We build small stepping motors and sell motion units from a catalogue to laboratories and instrument makers. They keep asking for a compact motorised lead screw actuator with its own guide, ready to bolt in, for focusing optics and placing samples.

1. Volume: 1,000 a year.
2. Usable stroke 30 mm, thrust 30 N, speed at least 24 mm/s.
3. It carries 1.5 kg when lifting upright and 1 kg when lying level, in any attitude, with no guide added by the customer. The load sits at the moving front end, on the line of thrust.
4. One full motor step moves the load 0.003 mm or less. It returns to a position within 0.02 mm.
5. Retracted, and without its cable, it fits in 90 mm length, 40 mm width and 60 mm height. Mass is at most 350 g with mounting parts.
6. It fits two kinds of machine: a NEMA 11 motor seat (28 mm square, four M2.5 on a 23 mm square, 22 mm pilot), or a flat frame face with two M4 threads 20 mm apart and 20 mm above the line of thrust. That frame's lower edge is 15 mm above the line of thrust.
7. The customer's tooling has two M3 screws, 16 mm apart, one above and one below the line of thrust.
8. It runs from our present 24 V five-phase driver: 0.75 A a phase, five leads. The driver has no sensor input, yet the unit must find its home position. Running into the far end at full speed must not damage it.
9. Clean, dry indoor air. It need hold its load only while powered.
10. Factory cost at most 350 euros. Money for tooling covers small dies and moulds only.
11. Our press shop cannot punch a slot narrower than the sheet is thick. Assembly is by hand at the bench.

**Design reasoning**

**What the load asks of screw and motor**

Lifting 1.5 kg takes 14.7 N, so 30 N leaves about half for acceleration and friction. With a 1 mm lead and 90 % efficiency, 30 N needs 30 × 1 / (2π × 0.9) = 5.3 mN m. A motor with 500 steps a turn then moves 0.002 mm a step. A 2 mm lead would give 0.004 mm and miss the target.

A sliding screw is cheaper and would hold without power, but its nut needs play, and wear adds to it. Holding is needed only under power, so I take a ground 4 × 1 ball screw and accept that the load can drive it backwards. At 24 mm/s the rotor turns at 1,440 rpm.

**Ninety millimetres leave no room for a coupling**

A short motor of 32 mm, a coupling of 12, a support bearing of 10, a nut of 12 and 31 mm of travel make 97 mm in line. A motor beside the screw needs 28 mm plus the nut's 20 mm flange, or 48 mm of width. Both are too big.

So the nut sits inside the motor. A hollow rotor turns it, and the screw slides through without turning. The motor is 57.5 mm long and the screw's tail disappears into it. The retracted unit is 77 mm long, which is the length of its table.

**A guide under the motor**

The screw must be kept from turning and the load from hanging on it. Two guide rods in 8 mm bushes beside a 28 mm motor make 44 mm of width. One rod above and one below would run into the customer's frame. A 7 mm miniature rail under the motor adds little height and no width.

The table is an L in 6061: its leg runs under the motor on one guide block, and its upright takes the screw's tip. The rail is 57 mm long and the block 22.5. Over 31 mm between stops, 1.25 mm of rail remains at the outer end and 2.25 mm at home.

The rail hangs from a 4 mm aluminium carrier that bears on the bearing housing only and clears the rest of the motor by 0.2 mm. Separately milled housings never line up exactly, and a carrier across all of them would bend. With 1 kg centred on the load face at full reach and the table on top, the carrier tips about its front edge, 63.6 mm from the load. If the rear two M2 screws take it all, each sees 9.81 × 63.6 / (2 × 6.9) = 45 N.

**Fifty teeth, shifted pole by pole**

A 100-tooth rotor would halve the step. At 15.88 mm diameter its pitch is 0.50 mm, so an even slot is 0.25 mm, narrower than the 0.35 mm sheet. Fifty teeth allow 0.58 mm gaps and give 0.72 degrees a step.

Ten poles serve five phases, two opposite coils each. Their even spacing of 36 degrees is exactly five tooth pitches, so within each half of the ring each pole is shifted a fifth of a pitch from the last. Two rotor stacks, half a pitch apart, enclose a ring magnet. The shaft is 303 stainless, which does not short-circuit the magnet.

I estimate 35 mN m of holding torque, over six times the need; this and the torque at 1,440 rpm are still to be tested. It depends on an air gap of 0.06 mm. The stator is honed and the rotor ground after stacking. Lugs on both end housings centre on the stator's ground corners, and each housing's lugs are bored in one set-up with its bearing seat. I estimate that errors can still use 0.05 mm of the gap.

**Thrust through thin bearings**

The nut and its screws need a 20 mm shaft head, and the shaft behind it must be bored 10 mm for the nut. A matched pair of 15 × 24 × 5 angular-contact bearings fits round that and takes thrust both ways. A small rear bearing floats on a wave washer.

A ring nut clamps the outer rings against the nut housing's spigot. At 2 N m it gives about 2,000 / (0.16 × 25) = 500 N. Four M1.6 screws through the flange carry this: 125 N each on 1.27 mm², or 98 MPa. A stalled motor slips somewhat below its holding torque; I estimate 160 N of thrust, which can add 40 N to each screw and makes 130 MPa. Each must be tightened beyond that 165 N, or the joint opens; the torque is still to be set.

**Two ends of travel without a sensor**

At home, a collar on the screw meets the floor of the recess in the motor's pilot. Neither piece turns, so no turning face can bind there, and the driver can home against it slowly. The collar's cone-point screw sits in a dimple 1.5 mm deep, so the collar cannot creep.

At the far end a 5.5 mm washer on the screw's tail meets the nut, whose bore is 4.15 mm, before the balls can run off. A polyurethane buffer behind the washer softens the stop to an estimated 70 N, from which 14 mN m of the motor's estimated 35 turn it back.

**Two ways to mount**

The flange is a NEMA 11 face. For the M4 frames, a steel plate is screwed to that face and reaches over the motor. Thrust acts 20 mm below the M4 screws. A stalled pull, estimated at 160 N, tips the plate about its top edge and loads each screw with 160 × 25 / (2 × 5) = 400 N, or 46 MPa in an M4; even soft stainless (A2-50) yields only at 210. A 5 mm slot lets the plate pass over the 4 mm screw, so it can be fitted last or left off.

**What a thousand a year pays for**

Cast housings would need several dies and would still need their seats machined. The flange and three housings are milled from square 6061 bar instead, and the table, carrier and steel plate from flat bar. Shaft, nuts, collar and tip bush are turned. Dies are spent where the counts are high: 46,000 stator and 40,000 rotor sheets a year, locked into stacks by half-sheared pegs. Small moulds make the two PA6 slot insulators and the connector hood. Ball screw, guide and bearings are bought. There is no brake or encoder.

**Wiring**

A ring-shaped board behind the coils joins five terminal pins to a five-way header at the side. The cable stays on the fixed motor and never flexes. Ten coils of 0.7 ohm at 0.75 A give 10 × 0.7 × 0.75² = 3.9 W of heat, and more once warm; their temperature is to be worked out.

**Order of assembly and service**

- Build the rotor with bearings, nut and screw; wind the stator.
- Join the front housings, insert the rotor from behind and tighten the ring nut.
- Slide the stator over the rotor on two long dowels, close the motor and magnetise it. Until then the rotor does not pull sideways.
- Fit collar, tip bush, carrier, rail and table, each guide piece pressed against its datum flank.
- Tighten the tip nut with the table at home, where the ball nut is nearest and centres the tip in its 3.4 mm hole.

Table, guide and plate come off with screws. The motor should stay closed once magnetised.

**Check against the brief**

- Volume: processes chosen for 1,000 a year.
- Stroke: met, 31 mm between stops for 30 of use.
- Thrust and speed: rated 30 N at 24 mm/s; motor torque to be tested.
- Payload: 1.5 kg takes 14.7 of the rated 30 N. Level, 1 kg centred on the load face puts 9.81 × 61 = 0.60 N m on the guide block, on its side also 9.81 × 19.4 = 0.19 N m of roll, and more if its centre lies further out, to be confirmed with its supplier.
- Step: met, 0.002 mm of 0.003. Return within 0.02 mm: to be tested, once the ball nut's axial play is specified.
- Size: met, 77 × 34.3 × 54 mm retracted, of 90 × 40 × 60.
- Mass: met by estimate, 295 g of 350 with the plate.
- Tooling screws: met, two M3 at 16 mm. M4 frame: met, holes 20 mm apart and 20 mm up. NEMA 11 seat: met if its wall ends within 18 mm below the line of thrust, where the table passes, and is under 11.5 mm thick with its screw heads, which the buyer must confirm. A seat without a slot goes on with the table taken off.
- Driver: met, five phases of 0.75 A on five leads. Homing: by the collar stop, but a stalled rotor can slip by one tooth, or all of the 0.02 mm allowed. A routine that ends on the same tooth each time must be worked out and tested. Full-speed run into the far end: to be tested.
- Environment: met for clean air only; the screw is bare and greased.
- Holding: under power only, as allowed. An upright load can sink when power fails, so users must be warned.
- Cost: not costed, so 350 euros is unproven until all parts are priced. Bar-milled housings, bought guide parts and no encoder serve it.
- Punching limit: met, 0.58 mm gaps in 0.35 mm sheet. Assembly: bench work, with a bonding jig for the rotor.

Weak spots still open: the screw's tip is bolted rigidly to the table, so misalignment loads the nut; the air gap has about 0.01 mm to spare; and the collar's dimple leaves 2.5 mm of the 4 mm screw. The nut's side load, the gap's tolerances and the dimple's stress must be worked out before release. Tooling on the table's underside turns 30 N of thrust into 30 × 29 = 0.87 N m on the guide, and a stall at 160 N into 4.6 N m, which the guide's supplier must confirm; until then a load there must not be allowed to jam.

design.py (build123d, millimetres) builds the pieces and their assembly, and ends with product, the parts list, where each made piece names the folder of its shop programs. Its other words: bodies: what moves as one, the first standing still; joins: how the copies of a body hold; joints: a tree, each at 0 in the pose drawn; flexible: thin and springy; stops: copies that meet at the end of a range; couples: gears, screws, belts and cables; cables: drawn only; order: each copy with the way it comes from, and how far; show: about six seconds of the product at work; stands: false if it is held, hung or bolted down; mounted: what a wall, door or bench holds; in_place: wound, tied or threaded where it sits; yearly: how many are made in a year; spec: the ratings, loads, sizes and flows of such a product; aside: pushed off its place meanwhile; drives: what moves each axis; tools: tool points with their payload; unit: two parts of one bought reducer or screw. Part 1 of 2:

FILE: design.py
"""Guided electric cylinder: a 28 mm five-phase stepper whose hollow rotor turns a ball nut and drives an L-shaped table."""

from math import atan, cos, degrees, radians, sin, tan

from build123d import *


# The screw points to -y. A station S is the distance ahead of the motor face. Pieces on the screw's axis are built along their own z.
AXIS_Z = 29
LEAD = 1
STROKE = 31  # between the stops, for 30 of use
EXTENDED = 22
EDGE = 0.3  # broken edges and lead-ins
SEAT_PLAY = 0.02  # comes off each spigot
PITCH = {1.6: 0.35, 2: 0.4, 2.5: 0.45, 3: 0.5}
CLEAR = {1.6: 1.8, 2: 2.4, 2.5: 2.9, 3: 3.4, 4: 4.5}
POINT = 0.3  # a drill's point over its diameter

# Motor face: NEMA 11, four M2.5 on a 23 square and a 22 pilot
FRAME = 28
BOLT_SQUARE = 23
CORNERS = [(i * BOLT_SQUARE / 2, j * BOLT_SQUARE / 2) for i, j in ((1, 1), (-1, 1), (-1, -1), (1, -1))]
TIE_HOLE, MOUNT_TAP = 2.7, 6
PILOT_D, PILOT_H = 22, 1.5
RECESS_D, RECESS_DEPTH = 12.2, 2
FLANGE_T, FLANGE_R, FLANGE_BORE = 2.2, 1.5, 5.5
FLANGE_SPIGOT = 1.8
FLANGE_SCREWS = [(i * 12.2, j * 7.8) for i, j in ((1, 1), (-1, 1), (-1, -1), (1, -1))]
NOTCH_D, NOTCH_MOUTH, NOTCH_DEPTH = 3.5, 2.4, 1.4
FLANGE_TAP, TIE_TAP = 3.2, 7.8  # in the bearing housing

# Housings
NUT_HOUSING_L, NUT_HOUSING_CORNER = 12.6, 1
BEARING_HOUSING_L, HOUSING_CORNER = 17.7, 0.4
REAR_HOUSING_L = 8.9
HEAD_ROOM, HEAD_ROOM_R = 2, 3  # the rear corners, cut back for the tie screws
REGISTER_D, LUG_L, LUG_LEAD = 37, 1.4, 0.2  # four lugs on each end housing centre it on the stator's ground corners
NUT_ROOM_D = 21.5
BEARING_SPIGOT = 1.8  # centres the nut housing, and is the shoulder of the outer rings
COIL_ROOM_D, FRONT_COIL_ROOM, REAR_COIL_ROOM = 25.6, 2.8, 6.4
HUB_D, HUB_H = 14.4, 3.6
DOWEL_D, DOWEL_DEPTH, DOWEL_SLIP = 2, 2.7, 0.1
SHORT_DOWEL, LONG_DOWEL, LONG_DOWEL_SEAT = 5, 22, 4
SEAM_DOWEL = (-8.3, 12.1)  # clocks the nut housing
STATOR_DOWELS = [(8.3, 12.1), (8.3, -12.1)]  # they reach past the rotor's teeth, and lead the stator over them

# Bearings: a matched 71802 pair in front, an MR128 behind (bore, outside, width, inner ring's rim, outer ring's bore)
MAIN_BORE, MAIN_D, MAIN_W, MAIN_RIM, MAIN_LIP = 15, 24, 5, 17.9, 21.1
MAIN_OPEN, MAIN_OPEN_L = 22, 1.2  # the open side of each outer ring; back to back, these look away from each other
TAIL_BORE, TAIL_D, TAIL_W, TAIL_RIM, TAIL_LIP = 8, 12, 3.5, 9.1, 10.8
JOURNAL_PRESS = 0.005  # ground to k5
RING_THREAD, RING_PITCH, RING_NUT_L, RING_NUT_BORE = 25, 0.75, 2.8, 20
RING_NOSE_D, RING_NOSE_L, PAIR_SHORT = 23.8, 0.6, 0.5  # nose and thread follow a matched pair that is this much short
TAP_ROOM, SEAT_LEAD_R = 0.3, 0.76  # the thread's core goes on past the tap, and runs out into the open seat as its lead-in
RING_NOTCH_D, RING_NOTCH_AT = 2.4, 9.7  # for a pin spanner
WAVE_BORE, WAVE_H = 10, 1  # as fitted; stack and housings stray by 0.35

# Stator and rotor: the die counts the sheets to a height of +-0.2 and locks them into stacks by half-sheared pegs
SHEET, STATOR_SHEETS, ROTOR_SHEETS = 0.35, 46, 20
PEG_D, PEG_H, PEG_GRIP = 1, 0.2, 0.02
STATOR_PEGS = [(i * 12, j * 8) for i, j in ((1, 1), (-1, 1), (-1, -1), (1, -1))]
PEG_ROOM_D, PEG_ROOM = 1.5, 0.5
ROTOR_PEGS, ROTOR_PEG_R = 4, 6.2
STATOR_BORE, REGISTER_PLAY = 16, 0.01
AIR_GAP = 0.06  # between the honed bore and the ground rotor; register, seats and run-out take 0.05 at worst
POLES, POLE_W, SHOE_R, SLOT_R, POLE_TEETH = 10, 1.6, 8.9, 12.6, 4
TEETH = 50  # 0.72 degrees a step; the slots of a 100-tooth rotor are finer than the die can punch
GAP_W, GAP_DEPTH = 0.58, 0.45  # between teeth
TOOTH_STEP, POLE_STEP = 360 / TEETH, 360 / POLES
# Each pole stands a fifth of a tooth closer to the last: eight slot mouths are 1.4 wide and two 2.4, for a winding needle of 0.8.
POLE_ANGLES = [180 + (k + 0.5) * POLE_STEP - (k % 5 - 2) * TOOTH_STEP / 5 for k in range(POLES)]
SHOE_HALF = POLE_TEETH * TOOTH_STEP / 2 - 2.1
BOND = 0.02  # play for adhesive
MAGNET_D, MAGNET_BORE, MAGNET_T = 14.6, 9.1, 2
STACK_L = STATOR_SHEETS * SHEET
CORE_L = 2 * ROTOR_SHEETS * SHEET + MAGNET_T

# Insulators, coils and board
SLEEVE_T, SLEEVE_L, SLEEVE_PLAY, SLEEVE_DRAFT = 0.6, 7.9, 0.03, 0.5  # the two insulators line each slot to the middle
WEB_T = 0.8
LIP_IN, LIP_H, BOARD_H = 8.7, 2.2, 3.4  # the rear lips are higher, and carry the board
LIP_HALF = SHOE_HALF + 0.5  # the plastic guards the shoes' punched tips
FENCE_IN, FENCE_R, FENCE_H = 11.55, 12.25, 2.5  # one behind each coil; the crossovers are drawn tight round them
COIL_IN, COIL_OUT, COIL_THIN, COIL_THICK, WINDING_WIRE = 9.55, 11.5, 0.6, 1.45, 0.2  # they leave the needle a lane of 1.2
COIL_BORE = POLE_W + 2 * (SLEEVE_PLAY + SLEEVE_T + SLEEVE_L * tan(radians(SLEEVE_DRAFT)))
TERMINAL_R, TERMINAL_D, TERMINAL_L, BARB_D = 13.1, 0.6, 5, 0.69  # outside the slots
POST_D, POST_H, POST_FLOOR, POST_ROOM_D = 1.8, 2, 0.6, 3  # each pin stands free for the wraps from its post to the board
TERMINAL_ANGLES = [236, 36, 180, 324, 124]  # in the order of the header's pins
BOARD_T, BOARD_D, BOARD_HOLE, TAB_END, TAB_W, EAR_W = 1, 24.8, 15, 18.3, 13.2, 2.5
BOARD_DRILL = 0.8

# Connector: five ways at 2 mm pitch
WAY_PITCH, HEADER_X = 2, -16.3
WAYS = [(k - 2) * WAY_PITCH for k in range(5)]
HEADER_W, HEADER_T, HEADER_H, HEADER_FLOOR = 13.3, 4.2, 5.5, 1.5
PLUG_W, PLUG_T, PLUG_H, WIRE_D = 11.9, 3, 7.3, 1.4
PLUG_GRIP = 0.03  # the header's walls hold the plug by friction
PIN_W, PIN_L, PIN_TAIL, CONTACT_W, CONTACT_L, PLUG_FLOOR = 0.5, 6.9, 2.2, 1.5, 4, 0.6
HOOD_OUT, HOOD_W, HOOD_L, HOOD_WALL, HOOD_AHEAD = 19.3, 15.2, 8.2, 0.7, 1
HOOD_LEG, BEAD_AT, BEAD_D = 11.5, 12.3, 1.4
HOOD_PLAY = 0.2
LEDGES, LEDGE_W, LEDGE_PLAY = (HEADER_X, -13), 2, 0.1
SLEEVE_D = 6.5

# Ball screw 4 x 1 with a flanged nut
SCREW_D, BALL_D, BALL_CIRCLE = 4, 0.8, 4.15
NUT_D, NUT_L, NUT_FLANGE_D, NUT_FLANGE_T, NUT_FLATS = 10, 12, 20, 3, 14
NUT_HOLES = [(7.5 * cos(radians(a)), 7.5 * sin(radians(a))) for a in (30, 150, 210, 330)]
TIP_D, TIP_SUNK = 3, 0.7
BUSH_D, BUSH_L, BUSH_BORE, BUSH_CONE = 6, 6, 3.1, 0.7
SCREW_FLATS, FLATS_AT, FLATS_L, FLATS_TILT = 3.2, 13, 3.2, 35  # for the spanner that holds the screw against its tip nut
COLLAR_D, COLLAR_L, COLLAR_AT, COLLAR_TILT = 8.6, 4.5, 18, 15
COLLAR_BORE, COLLAR_MOUTH, COLLAR_MOUTH_L = 4.1, 5.4, 0.5
SET_SCREW_L, SET_POINT_D, DIMPLE = 5, 0.25, 1.5  # its cone point sits in a dimple of the screw, so deep that its top clears the recess at home

# Outer stop: the buffer lets the rotor run down in 0.5 mm at 70 N, so that 14 mN m turn it back
STOP_WASHER_D, STOP_WASHER_T, BUFFER_D, BUFFER_L = 5.5, 0.5, 5, 2.5
STOP_SHANK_D, STOP_HEAD_D, STOP_HEAD_L, STOP_THREAD_L, STOP_TAP = 3, 5, 2, 3.8, 4.5

# Rotor shaft and lock nut
HEAD_L, SHOULDER_D, SHOULDER_L = 5.5, 17.5, 1
HEAD_TAP = 3.7
LOCK_THREAD, LOCK_PITCH, LOCK_L, LOCK_D, LOCK_FLATS = 14, 0.5, 3, 17.8, 16
RELIEF_D, RELIEF_L = 13.2, 1.3
NECK_D, CORE_D, CORE_FLAT = 11, 9, 4.1
NUT_SEAT_L, SHAFT_BORE = 16, 6.4

# Guide: a 7 mm miniature rail and its block, 8 high together
RAIL_W, RAIL_H, RAIL_L, GUIDE_H = 7, 4.8, 57, 8
RAIL_HOLES = [-6 - 15 * k for k in range(4)]
RAIL_HEAD_ROOM = 2.3
BLOCK_W, BLOCK_H, BLOCK_L, BLOCK_STEEL_L, BLOCK_AT = 17, 6.5, 22.5, 13.5, -61
BLOCK_HOLES = [(i * 4, j * 6) for i in (1, -1) for j in (1, -1)]
BLOCK_TAP, BLOCK_HEAD_D, BLOCK_HEAD_ROOM = 2.5, 4.4, 2
CARRIER_L, CARRIER_W, CARRIER_T, CARRIER_RELIEF = 57, 25, 4, 0.2
RAIL_SEAT_W, RAIL_SEAT = 8, 1  # the rail lies against the flank on the connector's side
CARRIER_SIDE, CARRIER_SCREWS, CARRIER_TAP = 9.5, (-17, -22), 3.8
KEY_AT, KEY_W, KEY_H, KEYWAY_DEPTH = -5.5, 3, 0.8, 1  # it lines the carrier up with the bearing housing
M2_HEAD_D, M2_HEAD_ROOM = 4.2, 2.2

# Table; its load face is x = 0
TABLE_L, TABLE_W, TABLE_H, LEG_T = 77, 23, 43, 10.5
UPRIGHT_T, UPRIGHT_W, UPRIGHT_CORNER, ROOT_R = 5, 12, 2, 2.3
SHOULDER_Z, SHOULDER_BACK, BLEND_R = 10, 11, 3
CHANNEL_W, CHANNEL_DEPTH, CHANNEL_END = 10, 4, -14.5
POCKET_W, POCKET_END, POCKET_R = 17.1, -46, 3.3  # the block lies against the flank on the connector's side
TIP_ROOM_D, TIP_ROOM, LOAD_HOLES = 10, 3.5, 16
UNDER_HOLES, UNDER_TAP = [(x, y) for x in (-18, -38) for y in (8, -8)], 5

# Mounting plate
PLATE_W, PLATE_H, PLATE_T, PLATE_BELOW, PLATE_CORNER = 30, 40, 6, 15, 1.8
PLATE_LIP_T, PLATE_LIP_H, PLATE_SLOT = 3, 10, 5
PLATE_HEAD_D, PLATE_HEAD_ROOM = 5, 2.7
MOUNT_HOLES, MOUNT_HEAD_D, MOUNT_HEAD_ROOM = [(10, 20), (-10, 20)], 8, 5.5
PILOT_ROOM = 1.7

# Stations
S_NUT_HOUSING = -FLANGE_T - NUT_HOUSING_L
S_BEARING_HOUSING = S_NUT_HOUSING - BEARING_HOUSING_L
S_STATOR = S_BEARING_HOUSING - STACK_L
S_REAR = S_STATOR - REAR_HOUSING_L
S_BEARINGS = S_NUT_HOUSING - BEARING_SPIGOT
S_SHAFT = S_BEARINGS + SHOULDER_L + HEAD_L
S_LOCK = S_BEARINGS - 2 * MAIN_W
S_CORE = S_BEARING_HOUSING - (STACK_L - CORE_L) / 2
S_BOARD = S_STATOR - BOARD_H
S_PLUG = S_BOARD + HEADER_FLOOR
S_TAIL = S_STATOR - REAR_COIL_ROOM + HUB_H - EDGE
S_NUT_END = S_SHAFT + NUT_FLANGE_T - NUT_L
S_HOME = PILOT_H - RECESS_DEPTH + COLLAR_AT
S_TABLE = S_HOME + EXTENDED
SCREW_END = S_NUT_END - S_HOME - STROKE
PAD_REAR, PAD_FRONT = S_BEARING_HOUSING + EDGE, S_NUT_HOUSING - EDGE
Z_MOTOR = AXIS_Z - FRAME / 2
Z_RAIL = Z_MOTOR - CARRIER_T + RAIL_SEAT
Z_BLOCK = Z_RAIL - GUIDE_H
TAIL_POCKET = EDGE + TAIL_W + WAVE_H
RING_TAP = S_LOCK - S_BEARING_HOUSING - RING_NOSE_L + PAIR_SHORT + 1.5 * RING_PITCH  # the tap's lead ends beyond the ring nut's thread
RING_CORE_L = RING_TAP + TAP_ROOM + SEAT_LEAD_R

UP = (Align.CENTER, Align.CENTER, Align.MIN)
DOWN = (Align.CENTER, Align.CENTER, Align.MAX)
CUT = Mode.SUBTRACT


def polar(r, angle):
    return r * cos(radians(angle)), r * sin(radians(angle))


def top(z):
    return Plane.XY.offset(z)


def under(z, points):
    """Places for holes that enter a face from below."""
    return [Location((x, y, z), (180, 0, 0)) for x, y in points]


def hole(d, depth, lead=0.0):
    """A flat-bottomed hole with a chamfered mouth."""
    Cylinder(d / 2, depth, align=DOWN, mode=CUT)
    if lead:
        Cone(d / 2, d / 2 + lead, lead, align=DOWN, mode=CUT)


def drilled(d, depth):
    """A blind hole that ends in the drill's point."""
    with BuildPart() as drill:
        Cylinder(d / 2, depth, align=DOWN)
        with BuildSketch(Plane.XZ):
            Polygon((0, -depth - POINT * d), (d / 2, -depth), (0, -depth), align=None)
        revolve(axis=Axis.Z)
    return drill.part


def tapped(d, depth):
    """A blind metric thread, drilled one and a half pitches deeper."""
    return drilled(d - PITCH[d], depth + 1.5 * PITCH[d]) + Solid.make_cylinder(d / 2, depth, Plane((0, 0, -depth)))


def dowel_hole(d, depth):
    """Reamed, with a lead-in, and drilled a little deeper."""
    with BuildPart() as reamed:
        add(drilled(DOWEL_D - 0.2, depth + 0.5))
        Cylinder(d / 2, depth, align=DOWN)
        Cone(d / 2, d / 2 + 0.15, 0.15, align=DOWN)
    return reamed.part


def frame_section(corner):
    with BuildSketch() as section:
        Rectangle(FRAME, FRAME)
        chamfer(section.vertices(), corner)
    return section.sketch


def corner_lugs():
    """They stand on z = 0, and are bored in one holding with the housing's bearing seat."""
    with BuildPart() as lugs:
        extrude(frame_section(HOUSING_CORNER), LUG_L)
        with Locations(top(LUG_L)):
            hole(REGISTER_D, LUG_L, LUG_LEAD)
    return lugs.part


def make_table():
    load_face = Plane.YZ
    with BuildPart() as table:
        Box(TABLE_L, TABLE_W, LEG_T, align=(Align.MAX, Align.CENTER, Align.MIN))
        Box(UPRIGHT_T, TABLE_W, TABLE_H, align=(Align.MAX, Align.CENTER, Align.MIN))
        fillet([e for e in table.edges().filter_by(Axis.Y) if abs(e.center().X + UPRIGHT_T) + abs(e.center().Z - LEG_T) < 0.01], ROOT_R)
        # The upright is narrowed from the load face, and blends into two shoulders.
        with BuildSketch(load_face):
            with Locations(*[(i * (UPRIGHT_W + TABLE_W) / 2, SHOULDER_Z + TABLE_H / 2) for i in (1, -1)]):
                RectangleRounded(TABLE_W, TABLE_H, BLEND_R)
        extrude(amount=-SHOULDER_BACK, mode=CUT)
        chamfer(table.edges().filter_by(Axis.X).group_by(Axis.Z)[-1], UPRIGHT_CORNER)
        chamfer(table.faces().sort_by(Axis.X)[-1].edges(), EDGE)
        with BuildSketch(load_face.offset(-SHOULDER_BACK)):  # the leg's upper edges are broken
            with Locations((TABLE_W / 2, LEG_T), (-TABLE_W / 2, LEG_T)):
                RegularPolygon(EDGE, 4)
        extrude(amount=-TABLE_L, mode=CUT)
        # Channel for the rail, and the block's pocket, open at the rear
        with BuildSketch(top(LEG_T)):
            SlotCenterPoint((POCKET_END, 0), (CHANNEL_END - CHANNEL_W / 2, 0), CHANNEL_W)
        extrude(amount=-CHANNEL_DEPTH, mode=CUT)
        with BuildSketch(top(LEG_T)):
            with Locations((POCKET_END, -BLOCK_W / 2)):
                RectangleRounded(TABLE_L, POCKET_W, POCKET_R, align=(Align.MAX, Align.MIN))
        extrude(amount=Z_BLOCK - LEG_T, mode=CUT)
        with Locations(load_face):
            with Locations((0, AXIS_Z)):
                hole(CLEAR[3], UPRIGHT_T)
                hole(TIP_ROOM_D, TIP_ROOM, EDGE)
                with GridLocations(0, LOAD_HOLES, 1, 2):
                    hole(3, UPRIGHT_T, 0.15)
        with Locations(*under(0, [(BLOCK_AT + x, y) for x, y in BLOCK_HOLES])):
            hole(CLEAR[2], Z_BLOCK)
            hole(BLOCK_HEAD_D, BLOCK_HEAD_ROOM)
        with Locations(*under(0, UNDER_HOLES)):  # for the load
            add(tapped(3, UNDER_TAP), mode=CUT)
    return table.part


def make_mounting_plate():
    with BuildPart() as plate:
        with BuildSketch() as outline:
            with Locations((0, -PLATE_BELOW)):
                Rectangle(PLATE_W, PLATE_H, align=(Align.CENTER, Align.MIN))
            chamfer(outline.vertices().group_by(Axis.Y)[0], PLATE_CORNER)
        extrude(amount=PLATE_T)
        with Locations((0, PLATE_H - PLATE_BELOW, 0)):
            Box(PLATE_W, PLATE_LIP_H, PLATE_LIP_T, align=(Align.CENTER, Align.MAX, Align.MAX))
        chamfer(plate.faces().sort_by(Axis.Z)[-1].edges(), EDGE)
        with Locations(top(PLATE_T)):
            hole(RECESS_D, PLATE_T, 0.2)
            with Locations(*CORNERS):
                hole(CLEAR[2.5], PLATE_T)
                hole(PLATE_HEAD_D, PLATE_HEAD_ROOM, 0.2)
            with Locations(*MOUNT_HOLES):
                hole(CLEAR[4], PLATE_T + PLATE_LIP_T)
                hole(MOUNT_HEAD_D, MOUNT_HEAD_ROOM, 0.2)
        with Locations(*under(0, [(0, 0)])):  # seat of the motor's pilot
            hole(PILOT_D, PILOT_ROOM, EDGE)
        Box(PLATE_SLOT, PLATE_BELOW, PLATE_T, align=(Align.CENTER, Align.MAX, Align.MIN), mode=CUT)
    return plate.part


def make_flange():
    """z = 0 is the motor face."""
    with BuildPart() as flange:
        with BuildSketch():
            RectangleRounded(FRAME, FRAME, FLANGE_R)
        extrude(amount=-FLANGE_T)
        Cylinder((PILOT_D - SEAT_PLAY) / 2, PILOT_H, align=UP)
        with Locations(top(-FLANGE_T)):
            Cylinder((NUT_ROOM_D - SEAT_PLAY) / 2, FLANGE_SPIGOT, align=DOWN)
        ends = flange.faces().sort_by(Axis.Z)
        chamfer(ends[0].edges() + ends[-1].edges(), EDGE)
        with Locations(top(PILOT_H)):
            hole(FLANGE_BORE, PILOT_H + FLANGE_T + FLANGE_SPIGOT)
            hole(RECESS_D, RECESS_DEPTH, EDGE)
        with Locations(*CORNERS):
            hole(CLEAR[2.5], FLANGE_T)
        with Locations(*FLANGE_SCREWS):
            hole(CLEAR[1.6], FLANGE_T)
            hole(NOTCH_D, NOTCH_DEPTH)
        with BuildSketch():  # the counterbores are open to the side
            for x, y in FLANGE_SCREWS:
                SlotCenterPoint((1.2 * x, y), (x, y), NOTCH_MOUTH)
        extrude(amount=-NOTCH_DEPTH, mode=CUT)
    return flange.part


def make_nut_housing():
    """z = 0 lies on the bearing housing."""
    with BuildPart() as housing:
        extrude(frame_section(NUT_HOUSING_CORNER), NUT_HOUSING_L)
        Cylinder((MAIN_D - SEAT_PLAY) / 2, BEARING_SPIGOT, align=DOWN)
        chamfer(housing.faces().sort_by(Axis.Z)[0].edges(), EDGE)
        with Locations(top(NUT_HOUSING_L)):
            hole(NUT_ROOM_D, NUT_HOUSING_L + BEARING_SPIGOT, EDGE)
            with Locations(*CORNERS):
                add(tapped(2.5, MOUNT_TAP), mode=CUT)
            with Locations(*FLANGE_SCREWS):
                hole(CLEAR[1.6], NUT_HOUSING_L)
        with Locations(*under(0, [SEAM_DOWEL])):
            add(dowel_hole(DOWEL_D + BOND, DOWEL_DEPTH), mode=CUT)
    return housing.part


def make_bearing_housing():
    """z = 0 is the face on the stator. One bore takes the bearing pair and the nut housing's spigot; the underside is the guide's only seat."""
    with BuildPart() as core:
        Cylinder((RING_THREAD - RING_PITCH) / 2, RING_CORE_L, align=UP)
        fillet(core.faces().sort_by(Axis.Z)[-1].edges(), SEAT_LEAD_R)
    with BuildPart() as housing:
        extrude(frame_section(HOUSING_CORNER), BEARING_HOUSING_L)
        with Locations(top(BEARING_HOUSING_L)):
            hole(MAIN_D, BEARING_HOUSING_L, EDGE)
            with Locations(*FLANGE_SCREWS):
                add(tapped(1.6, FLANGE_TAP), mode=CUT)
            with Locations(SEAM_DOWEL):
                add(drilled(DOWEL_D + DOWEL_SLIP, DOWEL_DEPTH), mode=CUT)
        with Locations(*under(0, [(0, 0)])):
            add(corner_lugs())
            hole(COIL_ROOM_D, FRONT_COIL_ROOM, 0.2)
            hole(RING_THREAD, RING_TAP)
        add(core.part, mode=CUT)
        with Locations(*under(0, CORNERS)):
            add(tapped(2.5, TIE_TAP), mode=CUT)
        with Locations(*under(0, STATOR_DOWELS)):
            add(dowel_hole(DOWEL_D + BOND, LONG_DOWEL_SEAT), mode=CUT)
        with Locations(*under(0, STATOR_PEGS)):
            hole(PEG_ROOM_D, PEG_ROOM)
        with Locations((KEY_AT, -FRAME / 2, 0)):
            Box(KEY_W, KEYWAY_DEPTH, BEARING_HOUSING_L, align=(Align.CENTER, Align.MIN, Align.MIN), mode=CUT)
        with Locations(*[Location((x, -FRAME / 2, s - S_BEARING_HOUSING), (90, 0, 0)) for s in CARRIER_SCREWS for x in (CARRIER_SIDE, -CARRIER_SIDE)]):
            add(tapped(2, CARRIER_TAP), mode=CUT)
    return housing.part


def make_rear_housing():
    """z = 0 is the face on the stator."""
    with BuildPart() as housing:
        extrude(frame_section(HOUSING_CORNER), -REAR_HOUSING_L)
        with BuildSketch(top(-REAR_HOUSING_L)):
            with GridLocations(BOLT_SQUARE + 2 * HEAD_ROOM_R, BOLT_SQUARE + 2 * HEAD_ROOM_R, 2, 2):
                RectangleRounded(4 * HEAD_ROOM_R, 4 * HEAD_ROOM_R, HEAD_ROOM_R)
        extrude(amount=HEAD_ROOM, mode=CUT)
        add(corner_lugs())
        hole(COIL_ROOM_D, REAR_COIL_ROOM, 0.2)
        with Locations(*[polar(TERMINAL_R, a) for a in TERMINAL_ANGLES]):
            hole(POST_ROOM_D, REAR_COIL_ROOM)
        # The hood slides into this window; its beads lie in two flutes.
        Box(FRAME / 2, HOOD_W + HOOD_PLAY, REAR_COIL_ROOM, align=(Align.MAX, Align.CENTER, Align.MAX), mode=CUT)
        with Locations((-BEAD_AT, HOOD_W / 2), (-BEAD_AT, -HOOD_W / 2)):
            hole(BEAD_D + 2 * HOOD_PLAY, REAR_COIL_ROOM)
        with Locations(top(-REAR_COIL_ROOM)):
            Cylinder(HUB_D / 2, HUB_H, align=UP)
        with Locations(top(HUB_H - REAR_COIL_ROOM)):
            hole(TAIL_D, TAIL_POCKET, EDGE)
        with Locations(*CORNERS):
            hole(TIE_HOLE, REAR_HOUSING_L)
        with Locations(*STATOR_DOWELS):
            add(drilled(DOWEL_D + DOWEL_SLIP, DOWEL_DEPTH), mode=CUT)
    return housing.part


def make_carrier():
    """z = 0 is the pad that bears on the bearing housing; the rest stands clear of the motor. The rail's seat is below."""
    with BuildPart() as carrier:
        with Locations(top(-CARRIER_T)):
            Box(CARRIER_L, CARRIER_W, CARRIER_T - CARRIER_RELIEF, align=(Align.MAX, Align.CENTER, Align.MIN))
        with Locations((PAD_FRONT, 0)):
            Box(PAD_FRONT - PAD_REAR, CARRIER_W, CARRIER_RELIEF, align=(Align.MAX, Align.CENTER, Align.MAX))
        with Locations((PAD_FRONT, KEY_AT)):
            Box(PAD_FRONT - PAD_REAR, KEY_W - SEAT_PLAY, KEY_H, align=(Align.MAX, Align.CENTER, Align.MIN))
        chamfer(carrier.faces().sort_by(Axis.Z)[-1].edges().filter_by(Axis.X), EDGE)
        with Locations((0, -RAIL_W / 2, -CARRIER_T)):
            Box(CARRIER_L, RAIL_SEAT_W, RAIL_SEAT, align=(Align.MAX, Align.MIN, Align.MIN), mode=CUT)
        with Locations(*[(x, 0) for x in RAIL_HOLES]):
            hole(2, CARRIER_T)
        with Locations(*under(-CARRIER_T, [(x, y) for x in CARRIER_SCREWS for y in (CARRIER_SIDE, -CARRIER_SIDE)])):
            hole(CLEAR[2], CARRIER_T)
            hole(M2_HEAD_D, M2_HEAD_ROOM)
    return carrier.part


MAIN_JOURNAL, TAIL_JOURNAL = MAIN_BORE + JOURNAL_PRESS, TAIL_BORE + JOURNAL_PRESS
# The shaft's outside from its head backward: diameter, and where that step ends
SHAFT_STEPS = [
    (NUT_FLANGE_D, -HEAD_L),
    (SHOULDER_D, S_BEARINGS - S_SHAFT),
    (MAIN_JOURNAL, S_LOCK - S_SHAFT + RELIEF_L / 2),
    (RELIEF_D, S_LOCK - S_SHAFT - RELIEF_L / 2),
    (LOCK_THREAD, S_LOCK - S_SHAFT - LOCK_L),
    (NECK_D, S_CORE - S_SHAFT),
    (CORE_D, S_TAIL - S_SHAFT),
    (TAIL_JOURNAL, S_TAIL - S_SHAFT - TAIL_W),
]
SHAFT_LEAD_INS = {NUT_FLANGE_D: EDGE, MAIN_JOURNAL: EDGE, LOCK_THREAD: EDGE, CORE_D: EDGE / 2, TAIL_JOURNAL: EDGE}
SHAFT_L = -SHAFT_STEPS[-1][1]


def make_rotor_shaft():
    """z = 0 is the face that takes the ball nut's flange. The whole piece is"""
    with BuildPart() as shaft:
        start = 0
        for d, end in SHAFT_STEPS:
            with Locations(top(start)):
                Cylinder(d / 2, start - end, align=DOWN)
            if d in SHAFT_LEAD_INS:
                chamfer(shaft.faces().sort_by(Axis.Z)[0].edges(), SHAFT_LEAD_INS[d])
            start = end
        chamfer(shaft.faces().sort_by(Axis.Z)[-1].edges(), EDGE)
        hole(SHAFT_BORE, SHAFT_L)
        hole(NUT_D, NUT_SEAT_L, EDGE)
        # The flat drives the two rotor stacks, and clocks them roughly for the bonding jig.
        with Locations((0, CORE_FLAT, S_CORE - S_SHAFT)):
            Box(CORE_D, CORE_D, SHAFT_L, align=(Align.CENTER, Align.MIN, Align.MAX), mode=CUT)
        with Locations(*NUT_HOLES):
            add(tapped(2.5, HEAD_TAP), mode=CUT)
    return shaft.part


def make_lock_nut():
    with BuildPart() as nut:
        Cylinder(LOCK_D / 2, LOCK_L, align=DOWN)
        chamfer(nut.faces().sort_by(Axis.Z)[-1].edges(), EDGE)
        hole(LOCK_THREAD, LOCK_L)
        Box(LOCK_D + 1, LOCK_FLATS, LOCK_L, align=DOWN, mode=Mode.INTERSECT)
    return nut.part


def make_ring_nut():
    """z = 0 bears on the outer rings of the bearing pair. The whole piece is"""
    with BuildPart() as nut:
        with Locations(top(-RING_NOSE_L)):
            Cylinder(RING_THREAD / 2, RING_NUT_L - RING_NOSE_L, align=DOWN)
        chamfer(nut.faces().sort_by(Axis.Z)[-1].edges(), EDGE)
        Cylinder(RING_NOSE_D / 2, RING_NOSE_L, align=DOWN)
        hole(RING_NUT_BORE, RING_NUT_L)
        with PolarLocations(RING_NOTCH_AT, 4):
            hole(RING_NOTCH_D, RING_NUT_L)
    return nut.part


def make_collar():
    """The home stop; z = 0 meets the floor of the pilot's recess."""
    with BuildPart() as collar:
        Cylinder(COLLAR_D / 2, COLLAR_L, align=UP)
        chamfer(collar.edges().filter_by(GeomType.CIRCLE), 0.2)
        with Locations(top(COLLAR_L)):
            hole(COLLAR_BORE, COLLAR_L)
            hole(COLLAR_MOUTH, COLLAR_MOUTH_L)
        with Locations(Location((0, COLLAR_D / 2, COLLAR_L / 2), (-90, 0, 0))):
            hole(2.5, COLLAR_D / 2)
    return collar.part


def make_tip_bush():
    """The bore is left sharp at the coned end, which bears on the screw's shoulder."""
    with BuildPart() as bush:
        Cylinder(BUSH_D / 2, BUSH_L, align=DOWN)
        chamfer(bush.faces().sort_by(Axis.Z)[-1].edges(), EDGE)
        chamfer(bush.faces().sort_by(Axis.Z)[0].edges(), BUSH_CONE)
        hole(BUSH_BORE, BUSH_L)
    return bush.part


def sector(inner, outer, half):
    """Part of a ring, about +x."""
    with BuildSketch() as piece:
        with BuildLine():
            CenterArc((0, 0), outer, -half, 2 * half)
            Polyline(polar(outer, half), (0, 0), polar(outer, -half))
        make_face()
        Circle(inner, mode=CUT)
    return piece.sketch


def on_poles(r=0):
    return Locations(*[Location(polar(r, a), a) for a in POLE_ANGLES])


def interlock():
    """Half-sheared pegs, each of which grips in the pit of the next sheet."""
    Cylinder((PEG_D + PEG_GRIP) / 2, PEG_H, align=UP)
    with Locations(top(-SHEET)):
        Cylinder(PEG_D / 2, PEG_H, align=UP, mode=CUT)


def make_stator_lamination():
    with BuildPart() as lamination:
        with BuildSketch(mode=Mode.PRIVATE) as shoe:
            add(sector(STATOR_BORE / 2, SHOE_R, SHOE_HALF))
            with PolarLocations(STATOR_BORE / 2, POLE_TEETH - 1, -TOOTH_STEP, (POLE_TEETH - 1) * TOOTH_STEP):
                SlotOverall(2 * GAP_DEPTH, GAP_W, mode=CUT)
        with BuildSketch():
            Rectangle(FRAME, FRAME)
            Circle((REGISTER_D - REGISTER_PLAY) / 2, mode=Mode.INTERSECT)
            Circle(SLOT_R, mode=CUT)
            with on_poles((SHOE_R + SLOT_R) / 2):
                Rectangle(SLOT_R - SHOE_R + 0.5, POLE_W)
            with on_poles():
                add(shoe.sketch)
            with Locations(*CORNERS):
                Circle(TIE_HOLE / 2, mode=CUT)
            with Locations(*STATOR_DOWELS):
                Circle((DOWEL_D + DOWEL_SLIP) / 2, mode=CUT)
        extrude(amount=-SHEET)
        with Locations(*STATOR_PEGS):
            interlock()
    return lamination.part


ROTOR_R = STATOR_BORE / 2 - AIR_GAP
FIRST_GAP = 90 + TOOTH_STEP / 4  # a quarter pitch off the flat: the stack that is turned over stands half a pitch round
ROTOR_PEG_PLACES = [polar(ROTOR_PEG_R, (k + 0.5) * 360 / ROTOR_PEGS) for k in range(ROTOR_PEGS)]


def make_rotor_lamination():
    """The pegs of both stacks point away from the magnet."""
    with BuildPart() as lamination:
        with BuildSketch():
            Circle((CORE_D + BOND) / 2)
            with Locations((0, CORE_FLAT + BOND / 2)):
                Rectangle(CORE_D, CORE_D, align=(Align.CENTER, Align.MIN), mode=CUT)
        bore = extrude(amount=-SHEET, mode=Mode.PRIVATE)
        with BuildSketch():
            Circle(ROTOR_R)
            with PolarLocations(ROTOR_R, TEETH, FIRST_GAP):
                SlotOverall(2 * GAP_DEPTH, GAP_W, mode=CUT)
        extrude(amount=-SHEET)
        add(bore, mode=CUT)
        with Locations(*ROTOR_PEG_PLACES):
            interlock()
    return lamination.part


LINED_IN, LINED_OUT = SHOE_R + SLEEVE_PLAY + SLEEVE_T, SLOT_R - SLEEVE_PLAY - SLEEVE_T
WEB_W, RING_OUT = POLE_W + 2 * (SLEEVE_PLAY + SLEEVE_T), SLOT_R - SLEEVE_PLAY


def winding_rooms():
    """What the sleeves leave free of the ten slots, with their mouths."""
    with BuildPart() as rooms:
        with BuildSketch():
            Circle(LINED_OUT)
            Circle(STATOR_BORE / 2, mode=CUT)
            with on_poles():
                add(sector(STATOR_BORE / 4, LINED_IN, LIP_HALF), mode=CUT)
            with on_poles((SHOE_R + SLOT_R) / 2):
                Rectangle(SLOT_R - SHOE_R, WEB_W, mode=CUT)
        extrude(amount=-SLEEVE_L, taper=SLEEVE_DRAFT)
    return rooms.part


def make_insulator(lip_h=LIP_H):
    """z = 0 lies on the stack's end. The sleeves cover the poles' flanks, the shoes' backs and the slots' backs. The whole piece is"""
    with BuildPart() as pole_end:
        with Locations(((LIP_IN + LINED_IN) / 2, 0)):
            Box(LINED_OUT - LIP_IN, WEB_W, WEB_T, align=(Align.MIN, Align.CENTER, Align.MIN))
        fillet(pole_end.edges().filter_by(Axis.X).group_by(Axis.Z)[-1], WEB_T / 2)  # spares the wire's enamel
        extrude(sector(LIP_IN, LINED_IN, LIP_HALF), lip_h, taper=SLEEVE_DRAFT)
        with BuildSketch():
            Circle(FENCE_R)
            with Locations((FENCE_IN, 0)):
                Rectangle(FENCE_R, WEB_W, align=(Align.MIN, Align.CENTER), mode=Mode.INTERSECT)
        extrude(amount=FENCE_H)
    with BuildPart() as insulator:
        with BuildSketch():
            Circle(RING_OUT)
            Circle(SHOE_R + SLEEVE_PLAY, mode=CUT)
            with on_poles((SHOE_R + SLOT_R) / 2):
                Rectangle(SLOT_R - SHOE_R + 1, POLE_W + 2 * SLEEVE_PLAY, mode=CUT)
        extrude(amount=-SLEEVE_L, taper=SLEEVE_DRAFT)
        add(winding_rooms(), mode=CUT)
        add(make_ring(2 * LINED_OUT, 2 * RING_OUT, WEB_T))
        with on_poles():
            add(pole_end.part)
    return insulator.part


def make_terminal_insulator():
    """The rear one: its lips carry the board, and five posts take the pins. The whole piece is"""
    body = make_insulator(BOARD_H)
    with BuildPart() as insulator:
        add(body)
        with Locations(*[polar(TERMINAL_R, a) for a in TERMINAL_ANGLES]):
            Cylinder(POST_D / 2, POST_H, align=UP)
            with Locations(top(POST_H)):
                hole(TERMINAL_D, POST_H - POST_FLOOR)
    return insulator.part


HOOD_SIDE = -FRAME / 2 - HOOD_PLAY / 2
LEG_FRONT, LEG_BACK = -HOOD_AHEAD, -HOOD_AHEAD - REAR_COIL_ROOM
HOOD_DRAFT = 0.6


def hood_room():
    """The hollow of the hood, open to the front and to the motor."""
    with BuildPart() as room:
        with BuildSketch():
            with Locations((HOOD_WALL - HOOD_OUT, 0)):
                RectangleRounded(HOOD_OUT / 2, HOOD_W - 2 * HOOD_WALL, 0.25, align=(Align.MIN, Align.CENTER))
        extrude(amount=LEG_BACK, taper=HOOD_DRAFT)
    return room.part


def make_hood():
    """z = 0 is its mouth."""
    with BuildPart() as hood:
        with BuildSketch():
            with Locations((-HOOD_OUT, 0)):
                Rectangle(HOOD_OUT - HOOD_LEG, HOOD_W, align=(Align.MIN, Align.CENTER))
        extrude(amount=LEG_BACK, taper=HOOD_DRAFT)
        with Locations((-BEAD_AT, HOOD_W / 2, LEG_FRONT), (-BEAD_AT, -HOOD_W / 2, LEG_FRONT)):
            Cone(BEAD_D / 2 - REAR_COIL_ROOM * tan(radians(HOOD_DRAFT)), BEAD_D / 2, REAR_COIL_ROOM, align=DOWN)
        with Locations((HOOD_SIDE, 0, LEG_FRONT)):
            Box(FRAME, FRAME, HOOD_AHEAD, align=(Align.MIN, Align.CENTER, Align.MIN), mode=CUT)
        add(hood_room(), mode=CUT)
        # Four ledges stand behind the board's tab, and take the push of the plug.
        with Locations(*[(x, side * (HOOD_W - HOOD_WALL - LEDGE_W) / 2, LEG_BACK) for x in LEDGES for side in (1, -1)]):
            Box(HOOD_WALL, LEDGE_W, REAR_COIL_ROOM - BOARD_H - BOARD_T - LEDGE_PLAY, align=UP)
        with Locations((HOOD_SIDE, 0, LEG_BACK)):  # the rear wall stands in a little
            Box(HOOD_OUT + HOOD_SIDE - 0.2, HOOD_W - 0.4, HOOD_L + LEG_BACK, align=(Align.MAX, Align.CENTER, Align.MAX))
    return hood.part


def make_board():
    """Joins the five corners of the winding's pentagon to the header. The whole piece is"""
    with BuildPart() as board:
        with BuildSketch() as outline:
            Circle(BOARD_D / 2)
            Rectangle(TAB_END, TAB_W, align=(Align.MAX, Align.CENTER))
            for angle in TERMINAL_ANGLES:
                SlotCenterPoint(polar(BOARD_D / 2 - 1, angle), polar(TERMINAL_R, angle), EAR_W)
            fillet([v for v in outline.vertices() if abs(Vector(v).length - BOARD_D / 2) < 0.01 and abs(v.Y) > 1], 0.5)
            fillet(outline.vertices().group_by(Axis.X)[0], 1)
            Circle(BOARD_HOLE / 2, mode=CUT)
            with Locations(*[polar(TERMINAL_R, a) for a in TERMINAL_ANGLES], *[(HEADER_X, y) for y in WAYS]):
                Circle(BOARD_DRILL / 2, mode=CUT)
        extrude(amount=BOARD_T)
    return board.part


# Bought parts


def make_ball_screw():
    """z = 0 is the table's load face."""
    shank = -UPRIGHT_T - BUSH_L
    with BuildPart() as screw:
        with Locations(top(shank)):
            Cylinder(SCREW_D / 2, shank - SCREW_END, align=DOWN)
        with BuildLine(mode=Mode.PRIVATE) as turn:
            Helix(LEAD, LEAD, BALL_CIRCLE / 2)
        with BuildSketch(Plane.XZ) as section:
            with Locations((BALL_CIRCLE / 2, 0)):
                Circle(BALL_D / 2)
        groove = sweep(section.sketch, turn.line, is_frenet=True, mode=Mode.PRIVATE)
        with Locations(*[Location((0, 0, -COLLAR_AT - k * LEAD), (0, 0, 40)) for k in range(1, int(-SCREW_END - COLLAR_AT) + 3)]):
            add(groove, mode=CUT)
        with Locations(top(shank)):
            Cylinder(TIP_D / 2, -shank - TIP_SUNK, align=UP)
        chamfer(screw.faces().sort_by(Axis.Z)[-1].edges(), EDGE)
        with Locations(top(-FLATS_AT)):
            with PolarLocations(SCREW_FLATS / 2, 2, 90 + FLATS_TILT):
                Box(SCREW_D, SCREW_D, FLATS_L, align=(Align.MIN, Align.CENTER, Align.CENTER), mode=CUT)
        with Locations(Location((0, SCREW_D / 2, COLLAR_L / 2 - COLLAR_AT), (90, 0, 0))):  # for the set screw
            Cone(DIMPLE, 0, DIMPLE, align=UP, mode=CUT)
        with Locations(*under(SCREW_END, [(0, 0)])):  # for the stop screw
            hole(2, STOP_TAP)
    return screw.part


def make_ball_nut():
    """z = 0 is the back of its flange."""
    with BuildPart() as nut:
        with BuildSketch():
            Circle(NUT_FLANGE_D / 2)
            Rectangle(NUT_FLANGE_D + 1, NUT_FLATS, mode=Mode.INTERSECT)
        extrude(amount=NUT_FLANGE_T)
        Cylinder((NUT_D - SEAT_PLAY) / 2, NUT_L - NUT_FLANGE_T, align=DOWN)
        chamfer(nut.faces().sort_by(Axis.Z)[0].edges(), EDGE)
        with Locations(top(NUT_FLANGE_T)):
            hole(BALL_CIRCLE, NUT_L)
            with Locations(*NUT_HOLES):
                hole(CLEAR[2.5], NUT_FLANGE_T)
    return nut.part


def rail_section(play=0.0):
    with BuildSketch(Plane.YZ) as section:
        Rectangle(RAIL_W + 2 * play, RAIL_H + play, align=(Align.CENTER, Align.MAX))
        with Locations((RAIL_W / 2 + play, 1.8 - RAIL_H), (-RAIL_W / 2 - play, 1.8 - RAIL_H)):
            RegularPolygon(0.7 - play, 4, mode=CUT)
    return section.sketch


def make_rail():
    """It hangs from z = 0."""
    with BuildPart() as rail:
        extrude(rail_section(), RAIL_L, dir=(-1, 0, 0))
        levels = rail.edges().filter_by(Axis.X).group_by(Axis.Z)
        chamfer(levels[0] + levels[-1], EDGE)
        with Locations(*under(-RAIL_H, [(x, 0) for x in RAIL_HOLES])):
            hole(CLEAR[2], RAIL_H)
            hole(M2_HEAD_D, RAIL_HEAD_ROOM)
    return rail.part


def make_guide_block():
    """z = 0 is the rail's seat."""
    with BuildPart() as block:
        with Locations(top(-GUIDE_H)):
            Box(BLOCK_STEEL_L, BLOCK_W, BLOCK_H, align=UP)
        with Locations(top(0.2 - GUIDE_H)):  # end caps
            Box(BLOCK_L, BLOCK_W - 0.4, BLOCK_H - 0.3, align=UP)
        extrude(rail_section(0.04), BLOCK_L, dir=(1, 0, 0), both=True, mode=CUT)
        with Locations(*under(-GUIDE_H, BLOCK_HOLES)):
            hole(2, BLOCK_TAP)
    return block.part


def make_ring(bore, outside, width):
    with BuildPart() as ring:
        Cylinder(outside / 2, width, align=UP)
        Cylinder(bore / 2, width, align=UP, mode=CUT)
    return ring.part


def make_inner_ring(bore, rim, lip, width):
    with BuildPart() as ring:
        Cylinder(rim / 2, width, align=UP)
        with Locations(top(width / 2)):
            Cylinder(lip / 2 - 0.03, width / 2)
        Cylinder(bore / 2, width, align=UP, mode=CUT)
        chamfer(ring.edges().filter_by(GeomType.CIRCLE).group_by(SortBy.RADIUS)[0], 0.15)
    return ring.part


def make_outer_ring(lip, outside, width):
    with BuildPart() as ring:
        add(make_ring(lip, outside, width))
        chamfer(ring.edges().filter_by(GeomType.CIRCLE).group_by(SortBy.RADIUS)[-1], 0.15)
    return ring.part


def make_main_outer_ring():
    """Its back is on z = 0."""
    with BuildPart() as ring:
        add(make_outer_ring(MAIN_LIP, MAIN_D, MAIN_W))
        with Locations(top(MAIN_W)):
            hole(MAIN_OPEN, MAIN_OPEN_L)
    return ring.part


def make_coil():
    """Round the pole that lies along +x, and thicker where the slot is wider; z = 0 is the middle of the stack."""
    deep = COIL_OUT - COIL_IN
    with BuildPart() as coil:
        with BuildSketch(Plane.YZ.offset(COIL_OUT)):
            RectangleRounded(COIL_BORE + 2 * COIL_THICK, STACK_L + 2 * WEB_T + 2 * COIL_THICK, COIL_THICK)
        extrude(amount=-deep, taper=degrees(atan((COIL_THICK - COIL_THIN) / deep)))
        Box(FRAME, COIL_BORE, STACK_L + 2 * WEB_T, mode=CUT)
    return coil.part


def make_header():
    """z = 0 stands on the board."""
    with BuildPart() as header:
        Box(HEADER_T, HEADER_W, HEADER_H, align=UP)
        with Locations((HEADER_T / 2, 0, HEADER_H)):  # the latch wall
            Box(0.6, HOOD_W - 0.2, 0.8, align=(Align.MAX, Align.CENTER, Align.MAX))
        with Locations(top(HEADER_FLOOR)):
            Box(PLUG_T - PLUG_GRIP, PLUG_W - PLUG_GRIP, HEADER_H, align=UP, mode=CUT)
        with Locations(*[(0, y) for y in WAYS]):
            Box(PIN_W, PIN_W, HEADER_FLOOR, align=UP, mode=CUT)
        with Locations((HEADER_T / 2 - 0.5, 0, HEADER_FLOOR)):  # keyway
            Box(0.4, 1, HEADER_H, align=UP, mode=CUT)
    return header.part


def make_plug():
    with BuildPart() as plug:
        Box(PLUG_T, PLUG_W, PLUG_H, align=UP)
        with Locations((PLUG_T / 2, 0, 0)):  # key
            Box(0.5, 0.9, HEADER_H, align=UP)
        with Locations(top(PLUG_H)):  # grip
            Box(PLUG_T, PLUG_W + 1, 1.2, align=DOWN)
        with Locations(*[(0, y) for y in WAYS]):
            Box(PIN_W + 0.2, PIN_W + 0.2, PLUG_FLOOR, align=UP, mode=CUT)
        with Locations(*[(0, y, PLUG_FLOOR) for y in WAYS]):
            Box(CONTACT_W, CONTACT_W, PLUG_H, align=UP, mode=CUT)
    return plug.part


def make_header_pin():
    with BuildPart() as pin:
        Box(PIN_W, PIN_W, PIN_L, align=UP)
    return pin.part


def make_contact():
    """The socket grips the header's pin; the lead is crimped to its far end."""
    with BuildPart() as contact:
        Box(CONTACT_W, CONTACT_W, CONTACT_L, align=UP)
        Box(PIN_W, PIN_W, CONTACT_L - 1, align=UP, mode=CUT)
    return contact.part


def make_cap_screw(d, length):
    """ISO 4762"""
    head, key = {2: (3.8, 1.5), 2.5: (4.5, 2)}[d]
    with BuildPart() as screw:
        Cylinder(head / 2, d, align=UP)
        Cylinder(d / 2, length, align=DOWN)
        ends = screw.faces().sort_by(Axis.Z)
        chamfer(ends[0].edges() + ends[-1].edges(), d / 10)
        with BuildSketch(top(d)):
            RegularPolygon(key / 2, 6, major_radius=False)
        extrude(amount=-0.55 * d, mode=CUT)
    return screw.part


def make_tie_screw():
    """ISO 7380 M2.5 x 30"""
    with BuildPart() as screw:
        with BuildSketch(Plane.XZ):
            with BuildLine():
                Polyline((0.95, 1.4), (0, 1.4), (0, -30), (0.95, -30), (1.25, -29.7), (1.25, 0), (2.35, 0), (2.35, 0.3))
                RadiusArc((0.95, 1.4), (2.35, 0.3), 2.5)
            make_face()
        revolve(axis=Axis.Z)
        with BuildSketch(top(1.4)):
            RegularPolygon(0.75, 6, major_radius=False)
        extrude(amount=-1, mode=CUT)
    return screw.part


def make_pan_screw(d, length):
    """ISO 7045"""
    high = {1.6: 1.3, 2: 1.6}[d]
    with BuildPart() as screw:
        Cylinder(d, high, align=UP)
        fillet(screw.faces().sort_by(Axis.Z)[-1].edges(), high / 2)
        Cylinder(d / 2, length, align=DOWN)
        chamfer(screw.faces().sort_by(Axis.Z)[0].edges(), d / 10)
        for plane in (Plane.XZ, Plane.YZ):
            with BuildSketch(plane):
                Polygon((-0.2 * d, 0.35 * high), (0.2 * d, 0.35 * high), (0.55 * d, high), (-0.55 * d, high), align=None)
            extrude(amount=d / 8, both=True, mode=CUT)
    return screw.part


def make_set_screw():
    """ISO 4027 M2.5"""
    with BuildPart() as screw:
        Cylinder(1.25, SET_SCREW_L, align=DOWN)
        chamfer(screw.faces().sort_by(Axis.Z)[-1].edges(), 0.25)
        chamfer(screw.faces().sort_by(Axis.Z)[0].edges(), 1.25 - SET_POINT_D / 2)
        with BuildSketch():
            RegularPolygon(0.65, 6, major_radius=False)
        extrude(amount=-1.6, mode=CUT)
    return screw.part


def make_tip_nut():
    """ISO 4032 M3"""
    with BuildPart() as nut:
        Cylinder(3.2, 2.4, align=UP)
        chamfer(nut.edges().filter_by(GeomType.CIRCLE), 0.4)
        with BuildSketch():
            RegularPolygon(2.75, 6, major_radius=False)
            Circle(TIP_D / 2, mode=CUT)
        extrude(amount=2.4, mode=Mode.INTERSECT)
    return nut.part


def make_stop_screw():
    """A shoulder screw; z = 0 bears on the ball screw's end."""
    with BuildPart() as screw:
        Cylinder(1, STOP_THREAD_L, align=DOWN)
        Cylinder(STOP_SHANK_D / 2, STOP_WASHER_T + BUFFER_L, align=UP)
        with Locations(top(STOP_WASHER_T + BUFFER_L)):
            Cylinder(STOP_HEAD_D / 2, STOP_HEAD_L, align=UP)
        ends = screw.faces().sort_by(Axis.Z)
        chamfer(ends[0].edges() + ends[-1].edges(), 0.2)
        with BuildSketch(top(STOP_WASHER_T + BUFFER_L + STOP_HEAD_L)):
            RegularPolygon(1, 6, major_radius=False)
        extrude(amount=-1.3, mode=CUT)
    return screw.part

def make_pin(d, length):
    with BuildPart() as pin:
        Cylinder(d / 2, length, align=UP)
        chamfer(pin.edges().filter_by(GeomType.CIRCLE), d / 10)
    return pin.part


def make_terminal_pin():
    """It stands on the floor of its post; two barbs keep it there."""
    with BuildPart() as pin:
        add(make_pin(TERMINAL_D, TERMINAL_L))
        with Locations(top(0.3), top(1)):
            Cone(TERMINAL_D / 2, BARB_D / 2, 0.4, align=UP)
    return pin.part


def at(station, x=0, z=AXIS_Z):
    return [x, -station, z]


def forward(station, x=0, up=0, turn=0):
    """A place by the screw's axis, with the piece's z toward the table and its y up."""
    return Pos(*at(station, x, AXIS_Z + up)) * Rot(90, 0, turn)


def backward(station, x=0, up=0):
    """The same turned over, with the piece's z toward the motor's rear."""
    return forward(station, x, up) * Rot(180, 0, 0)


def lengthwise(station, z):
    """A place for the pieces whose own x lies along the stroke."""
    return Location(at(station, 0, z), (0, 0, -90))


def from_below(station, x, z):
    return Location(at(station, x, z), (180, 0, 0))


if __name__ == "__main__":
    stator_lamination, rotor_lamination, coil = make_stator_lamination(), make_rotor_lamination(), make_coil()
    main_inner, main_outer = make_inner_ring(MAIN_BORE, MAIN_RIM, MAIN_LIP, MAIN_W), make_main_outer_ring()
    short_dowel, long_dowel, terminal = make_pin(DOWEL_D, SHORT_DOWEL), make_pin(DOWEL_D, LONG_DOWEL), make_terminal_pin()
    plate_screw, nut_screw, guide_screw, block_screw = make_cap_screw(2.5, 10), make_cap_screw(2.5, 6), make_cap_screw(2, 5), make_pan_screw(2, 4)
    tie_screw, flange_screw = make_tie_screw(), make_pan_screw(1.6, 16)
    header_pin, contact = make_header_pin(), make_contact()
    collar_place = forward(S_TABLE - COLLAR_AT, turn=COLLAR_TILT)
    assembly = Compound(children=[
        forward(0) * make_mounting_plate(),  # Mounting plate-1
        *[forward(PLATE_T - PLATE_HEAD_ROOM, x, up) * plate_screw for x, up in CORNERS],  # Plate screw
        forward(0) * make_flange(),  # Flange-1
        *[forward(-NOTCH_DEPTH, x, up, 40) * flange_screw for x, up in FLANGE_SCREWS],  # Flange screw
        forward(S_NUT_HOUSING) * make_nut_housing(),  # Nut housing-1
        forward(S_BEARING_HOUSING) * make_bearing_housing(),  # Bearing housing-1
        forward(S_STATOR) * make_rear_housing(),  # Rear housing-1
        *[backward(S_REAR + HEAD_ROOM, x, up) * tie_screw for x, up in CORNERS],  # Tie screw
        forward(S_NUT_HOUSING - SHORT_DOWEL / 2, *SEAM_DOWEL) * short_dowel,  # Dowel-1
        *[backward(S_BEARING_HOUSING + LONG_DOWEL_SEAT, x, up) * long_dowel for x, up in STATOR_DOWELS],  # Stator dowel
        *[forward(S_BEARING_HOUSING - k * SHEET) * stator_lamination for k in range(STATOR_SHEETS)],  # Stator lamination
        forward(S_BEARING_HOUSING) * make_insulator(),  # Insulator-1
        backward(S_STATOR) * make_terminal_insulator(),  # Terminal insulator-1
        *[forward(S_STATOR + STACK_L / 2, turn=a) * coil for a in POLE_ANGLES],  # Coil
        *[backward(S_STATOR - POST_FLOOR, *polar(TERMINAL_R, a)) * terminal for a in TERMINAL_ANGLES],  # Terminal pin
        forward(S_BOARD - BOARD_T) * make_board(),  # Board-1
        forward(S_BOARD, HEADER_X) * make_header(),  # Header-1
        *[forward(S_BOARD - PIN_TAIL, HEADER_X, way) * header_pin for way in WAYS],  # Header pin
        forward(S_PLUG, HEADER_X) * make_plug(),  # Plug-1
        *[forward(S_PLUG + PLUG_FLOOR, HEADER_X, way) * contact for way in WAYS],  # Plug contact
        forward(S_STATOR + HOOD_AHEAD) * make_hood(),  # Hood-1
        *[facing(S_LOCK + MAIN_W) * main_outer for facing in (forward, backward)],  # Main bearing outer ring
        *[forward(S_LOCK + k * MAIN_W) * main_inner for k in (1, 0)],  # Main bearing inner ring
        forward(S_LOCK) * make_ring_nut(),  # Ring nut-1
        forward(S_TAIL - TAIL_W) * make_outer_ring(TAIL_LIP, TAIL_D, TAIL_W),  # Rear bearing outer ring-1
        forward(S_TAIL - TAIL_W) * make_inner_ring(TAIL_BORE, TAIL_RIM, TAIL_LIP, TAIL_W),  # Rear bearing inner ring-1
        forward(S_TAIL - TAIL_W - WAVE_H) * make_ring(WAVE_BORE, TAIL_D - 0.2, WAVE_H),  # Wave washer-1
        forward(S_SHAFT) * make_rotor_shaft(),  # Rotor shaft-1
        forward(S_LOCK) * make_lock_nut(),  # Lock nut-1
        *[forward(S_CORE - k * SHEET) * rotor_lamination for k in range(ROTOR_SHEETS)],  # Rotor lamination
        forward(S_CORE - (CORE_L + MAGNET_T) / 2) * make_ring(MAGNET_BORE, MAGNET_D, MAGNET_T),  # Magnet-1
        *[forward(S_CORE - CORE_L + k * SHEET) * Rot(0, 180, 0) * rotor_lamination for k in reversed(range(ROTOR_SHEETS))],  # Rotor lamination
        forward(S_SHAFT) * make_ball_nut(),  # Ball nut-1
        *[forward(S_SHAFT + NUT_FLANGE_T, x, up) * nut_screw for x, up in NUT_HOLES],  # Nut screw
        forward(S_TABLE, turn=COLLAR_TILT) * make_ball_screw(),  # Ball screw-1
        backward(S_TABLE + SCREW_END) * make_ring(STOP_SHANK_D + 0.1, STOP_WASHER_D, STOP_WASHER_T),  # Stop washer-1
        backward(S_TABLE + SCREW_END - STOP_WASHER_T) * make_ring(STOP_SHANK_D, BUFFER_D, BUFFER_L),  # Buffer-1
        backward(S_TABLE + SCREW_END) * make_stop_screw(),  # Stop screw-1
        collar_place * make_collar(),  # Collar-1
        collar_place * Location((0, SCREW_D / 2 - DIMPLE + SET_POINT_D / 2 + SET_SCREW_L, COLLAR_L / 2), (-90, 0, 0)) * make_set_screw(),  # Set screw-1
        forward(S_TABLE - UPRIGHT_T) * make_tip_bush(),  # Tip bush-1
        forward(S_TABLE - TIP_ROOM, turn=20) * make_tip_nut(),  # Tip nut-1
        lengthwise(0, Z_MOTOR) * make_carrier(),  # Carrier-1
        *[from_below(s, x, Z_MOTOR - CARRIER_T + M2_HEAD_ROOM) * guide_screw for s in CARRIER_SCREWS for x in (CARRIER_SIDE, -CARRIER_SIDE)],  # Carrier screw
        lengthwise(0, Z_RAIL) * make_rail(),  # Guide rail-1
        *[from_below(s, 0, Z_RAIL - RAIL_H + RAIL_HEAD_ROOM) * guide_screw for s in RAIL_HOLES],  # Rail screw
        lengthwise(S_TABLE + BLOCK_AT, Z_RAIL) * make_guide_block(),  # Guide block-1
        lengthwise(S_TABLE, 0) * make_table(),  # Table-1
        *[from_below(S_TABLE + BLOCK_AT + s, x, BLOCK_HEAD_ROOM) * block_screw for s, x in BLOCK_HOLES],  # Block screw
    ])


def copies(piece, count, first=1):
    return [f"{piece}-{k}" for k in range(first, first + count)]


def one_by_one(names, way, travel):
    return [{"put": [name], "from": way, "travel": travel} for name in names]


def stacked(name, sheets, way):
    """The die presses each sheet onto the last, and lets the stack out as one part."""
    return {"group": name, "steps": [{"put": sheets[:1]}, *one_by_one(sheets[1:], way, 2)]}


def female(d, x, y, start, end):
    return {"male": False, "d": d, "pitch": PITCH[d], "from": [x, y, start], "to": [x, y, end]}


FRONT, REAR, BELOW = [0, -1, 0], [0, 1, 0], [0, 0, -1]


def in_motor(station, r, angle):
    x, up = polar(r, angle)
    return at(station, x, AXIS_Z + up)


def across(angle):
    """A direction square to the screw."""
    x, z = polar(1, angle)
    return [x, 0, z]


def end_turn(r):
    """How high the coil stands over the stack at this radius."""
    return WEB_T + COIL_THIN + (COIL_THICK - COIL_THIN) * (r - COIL_IN) / (COIL_OUT - COIL_IN)


def coil_lead(k):
    """From the rear end turn of coil k, over the fences' gap, to the nearest terminal pin."""
    pole, r = POLE_ANGLES[k], COIL_OUT - 0.3
    turn = min(((a - pole + 180) % 360 - 180 for a in TERMINAL_ANGLES), key=abs)
    start = in_motor(S_STATOR - end_turn(r), r, pole)
    end = in_motor(S_STATOR - (FENCE_H + BOARD_H) / 2 - (-1) ** k * WINDING_WIRE, TERMINAL_R, pole + turn)
    way = [end[0] - start[0], 0, end[2] - start[2]]
    return {"d": WINDING_WIRE, "finish": "copper", "through": [["motor", start, REAR], ["motor", end, way]]}
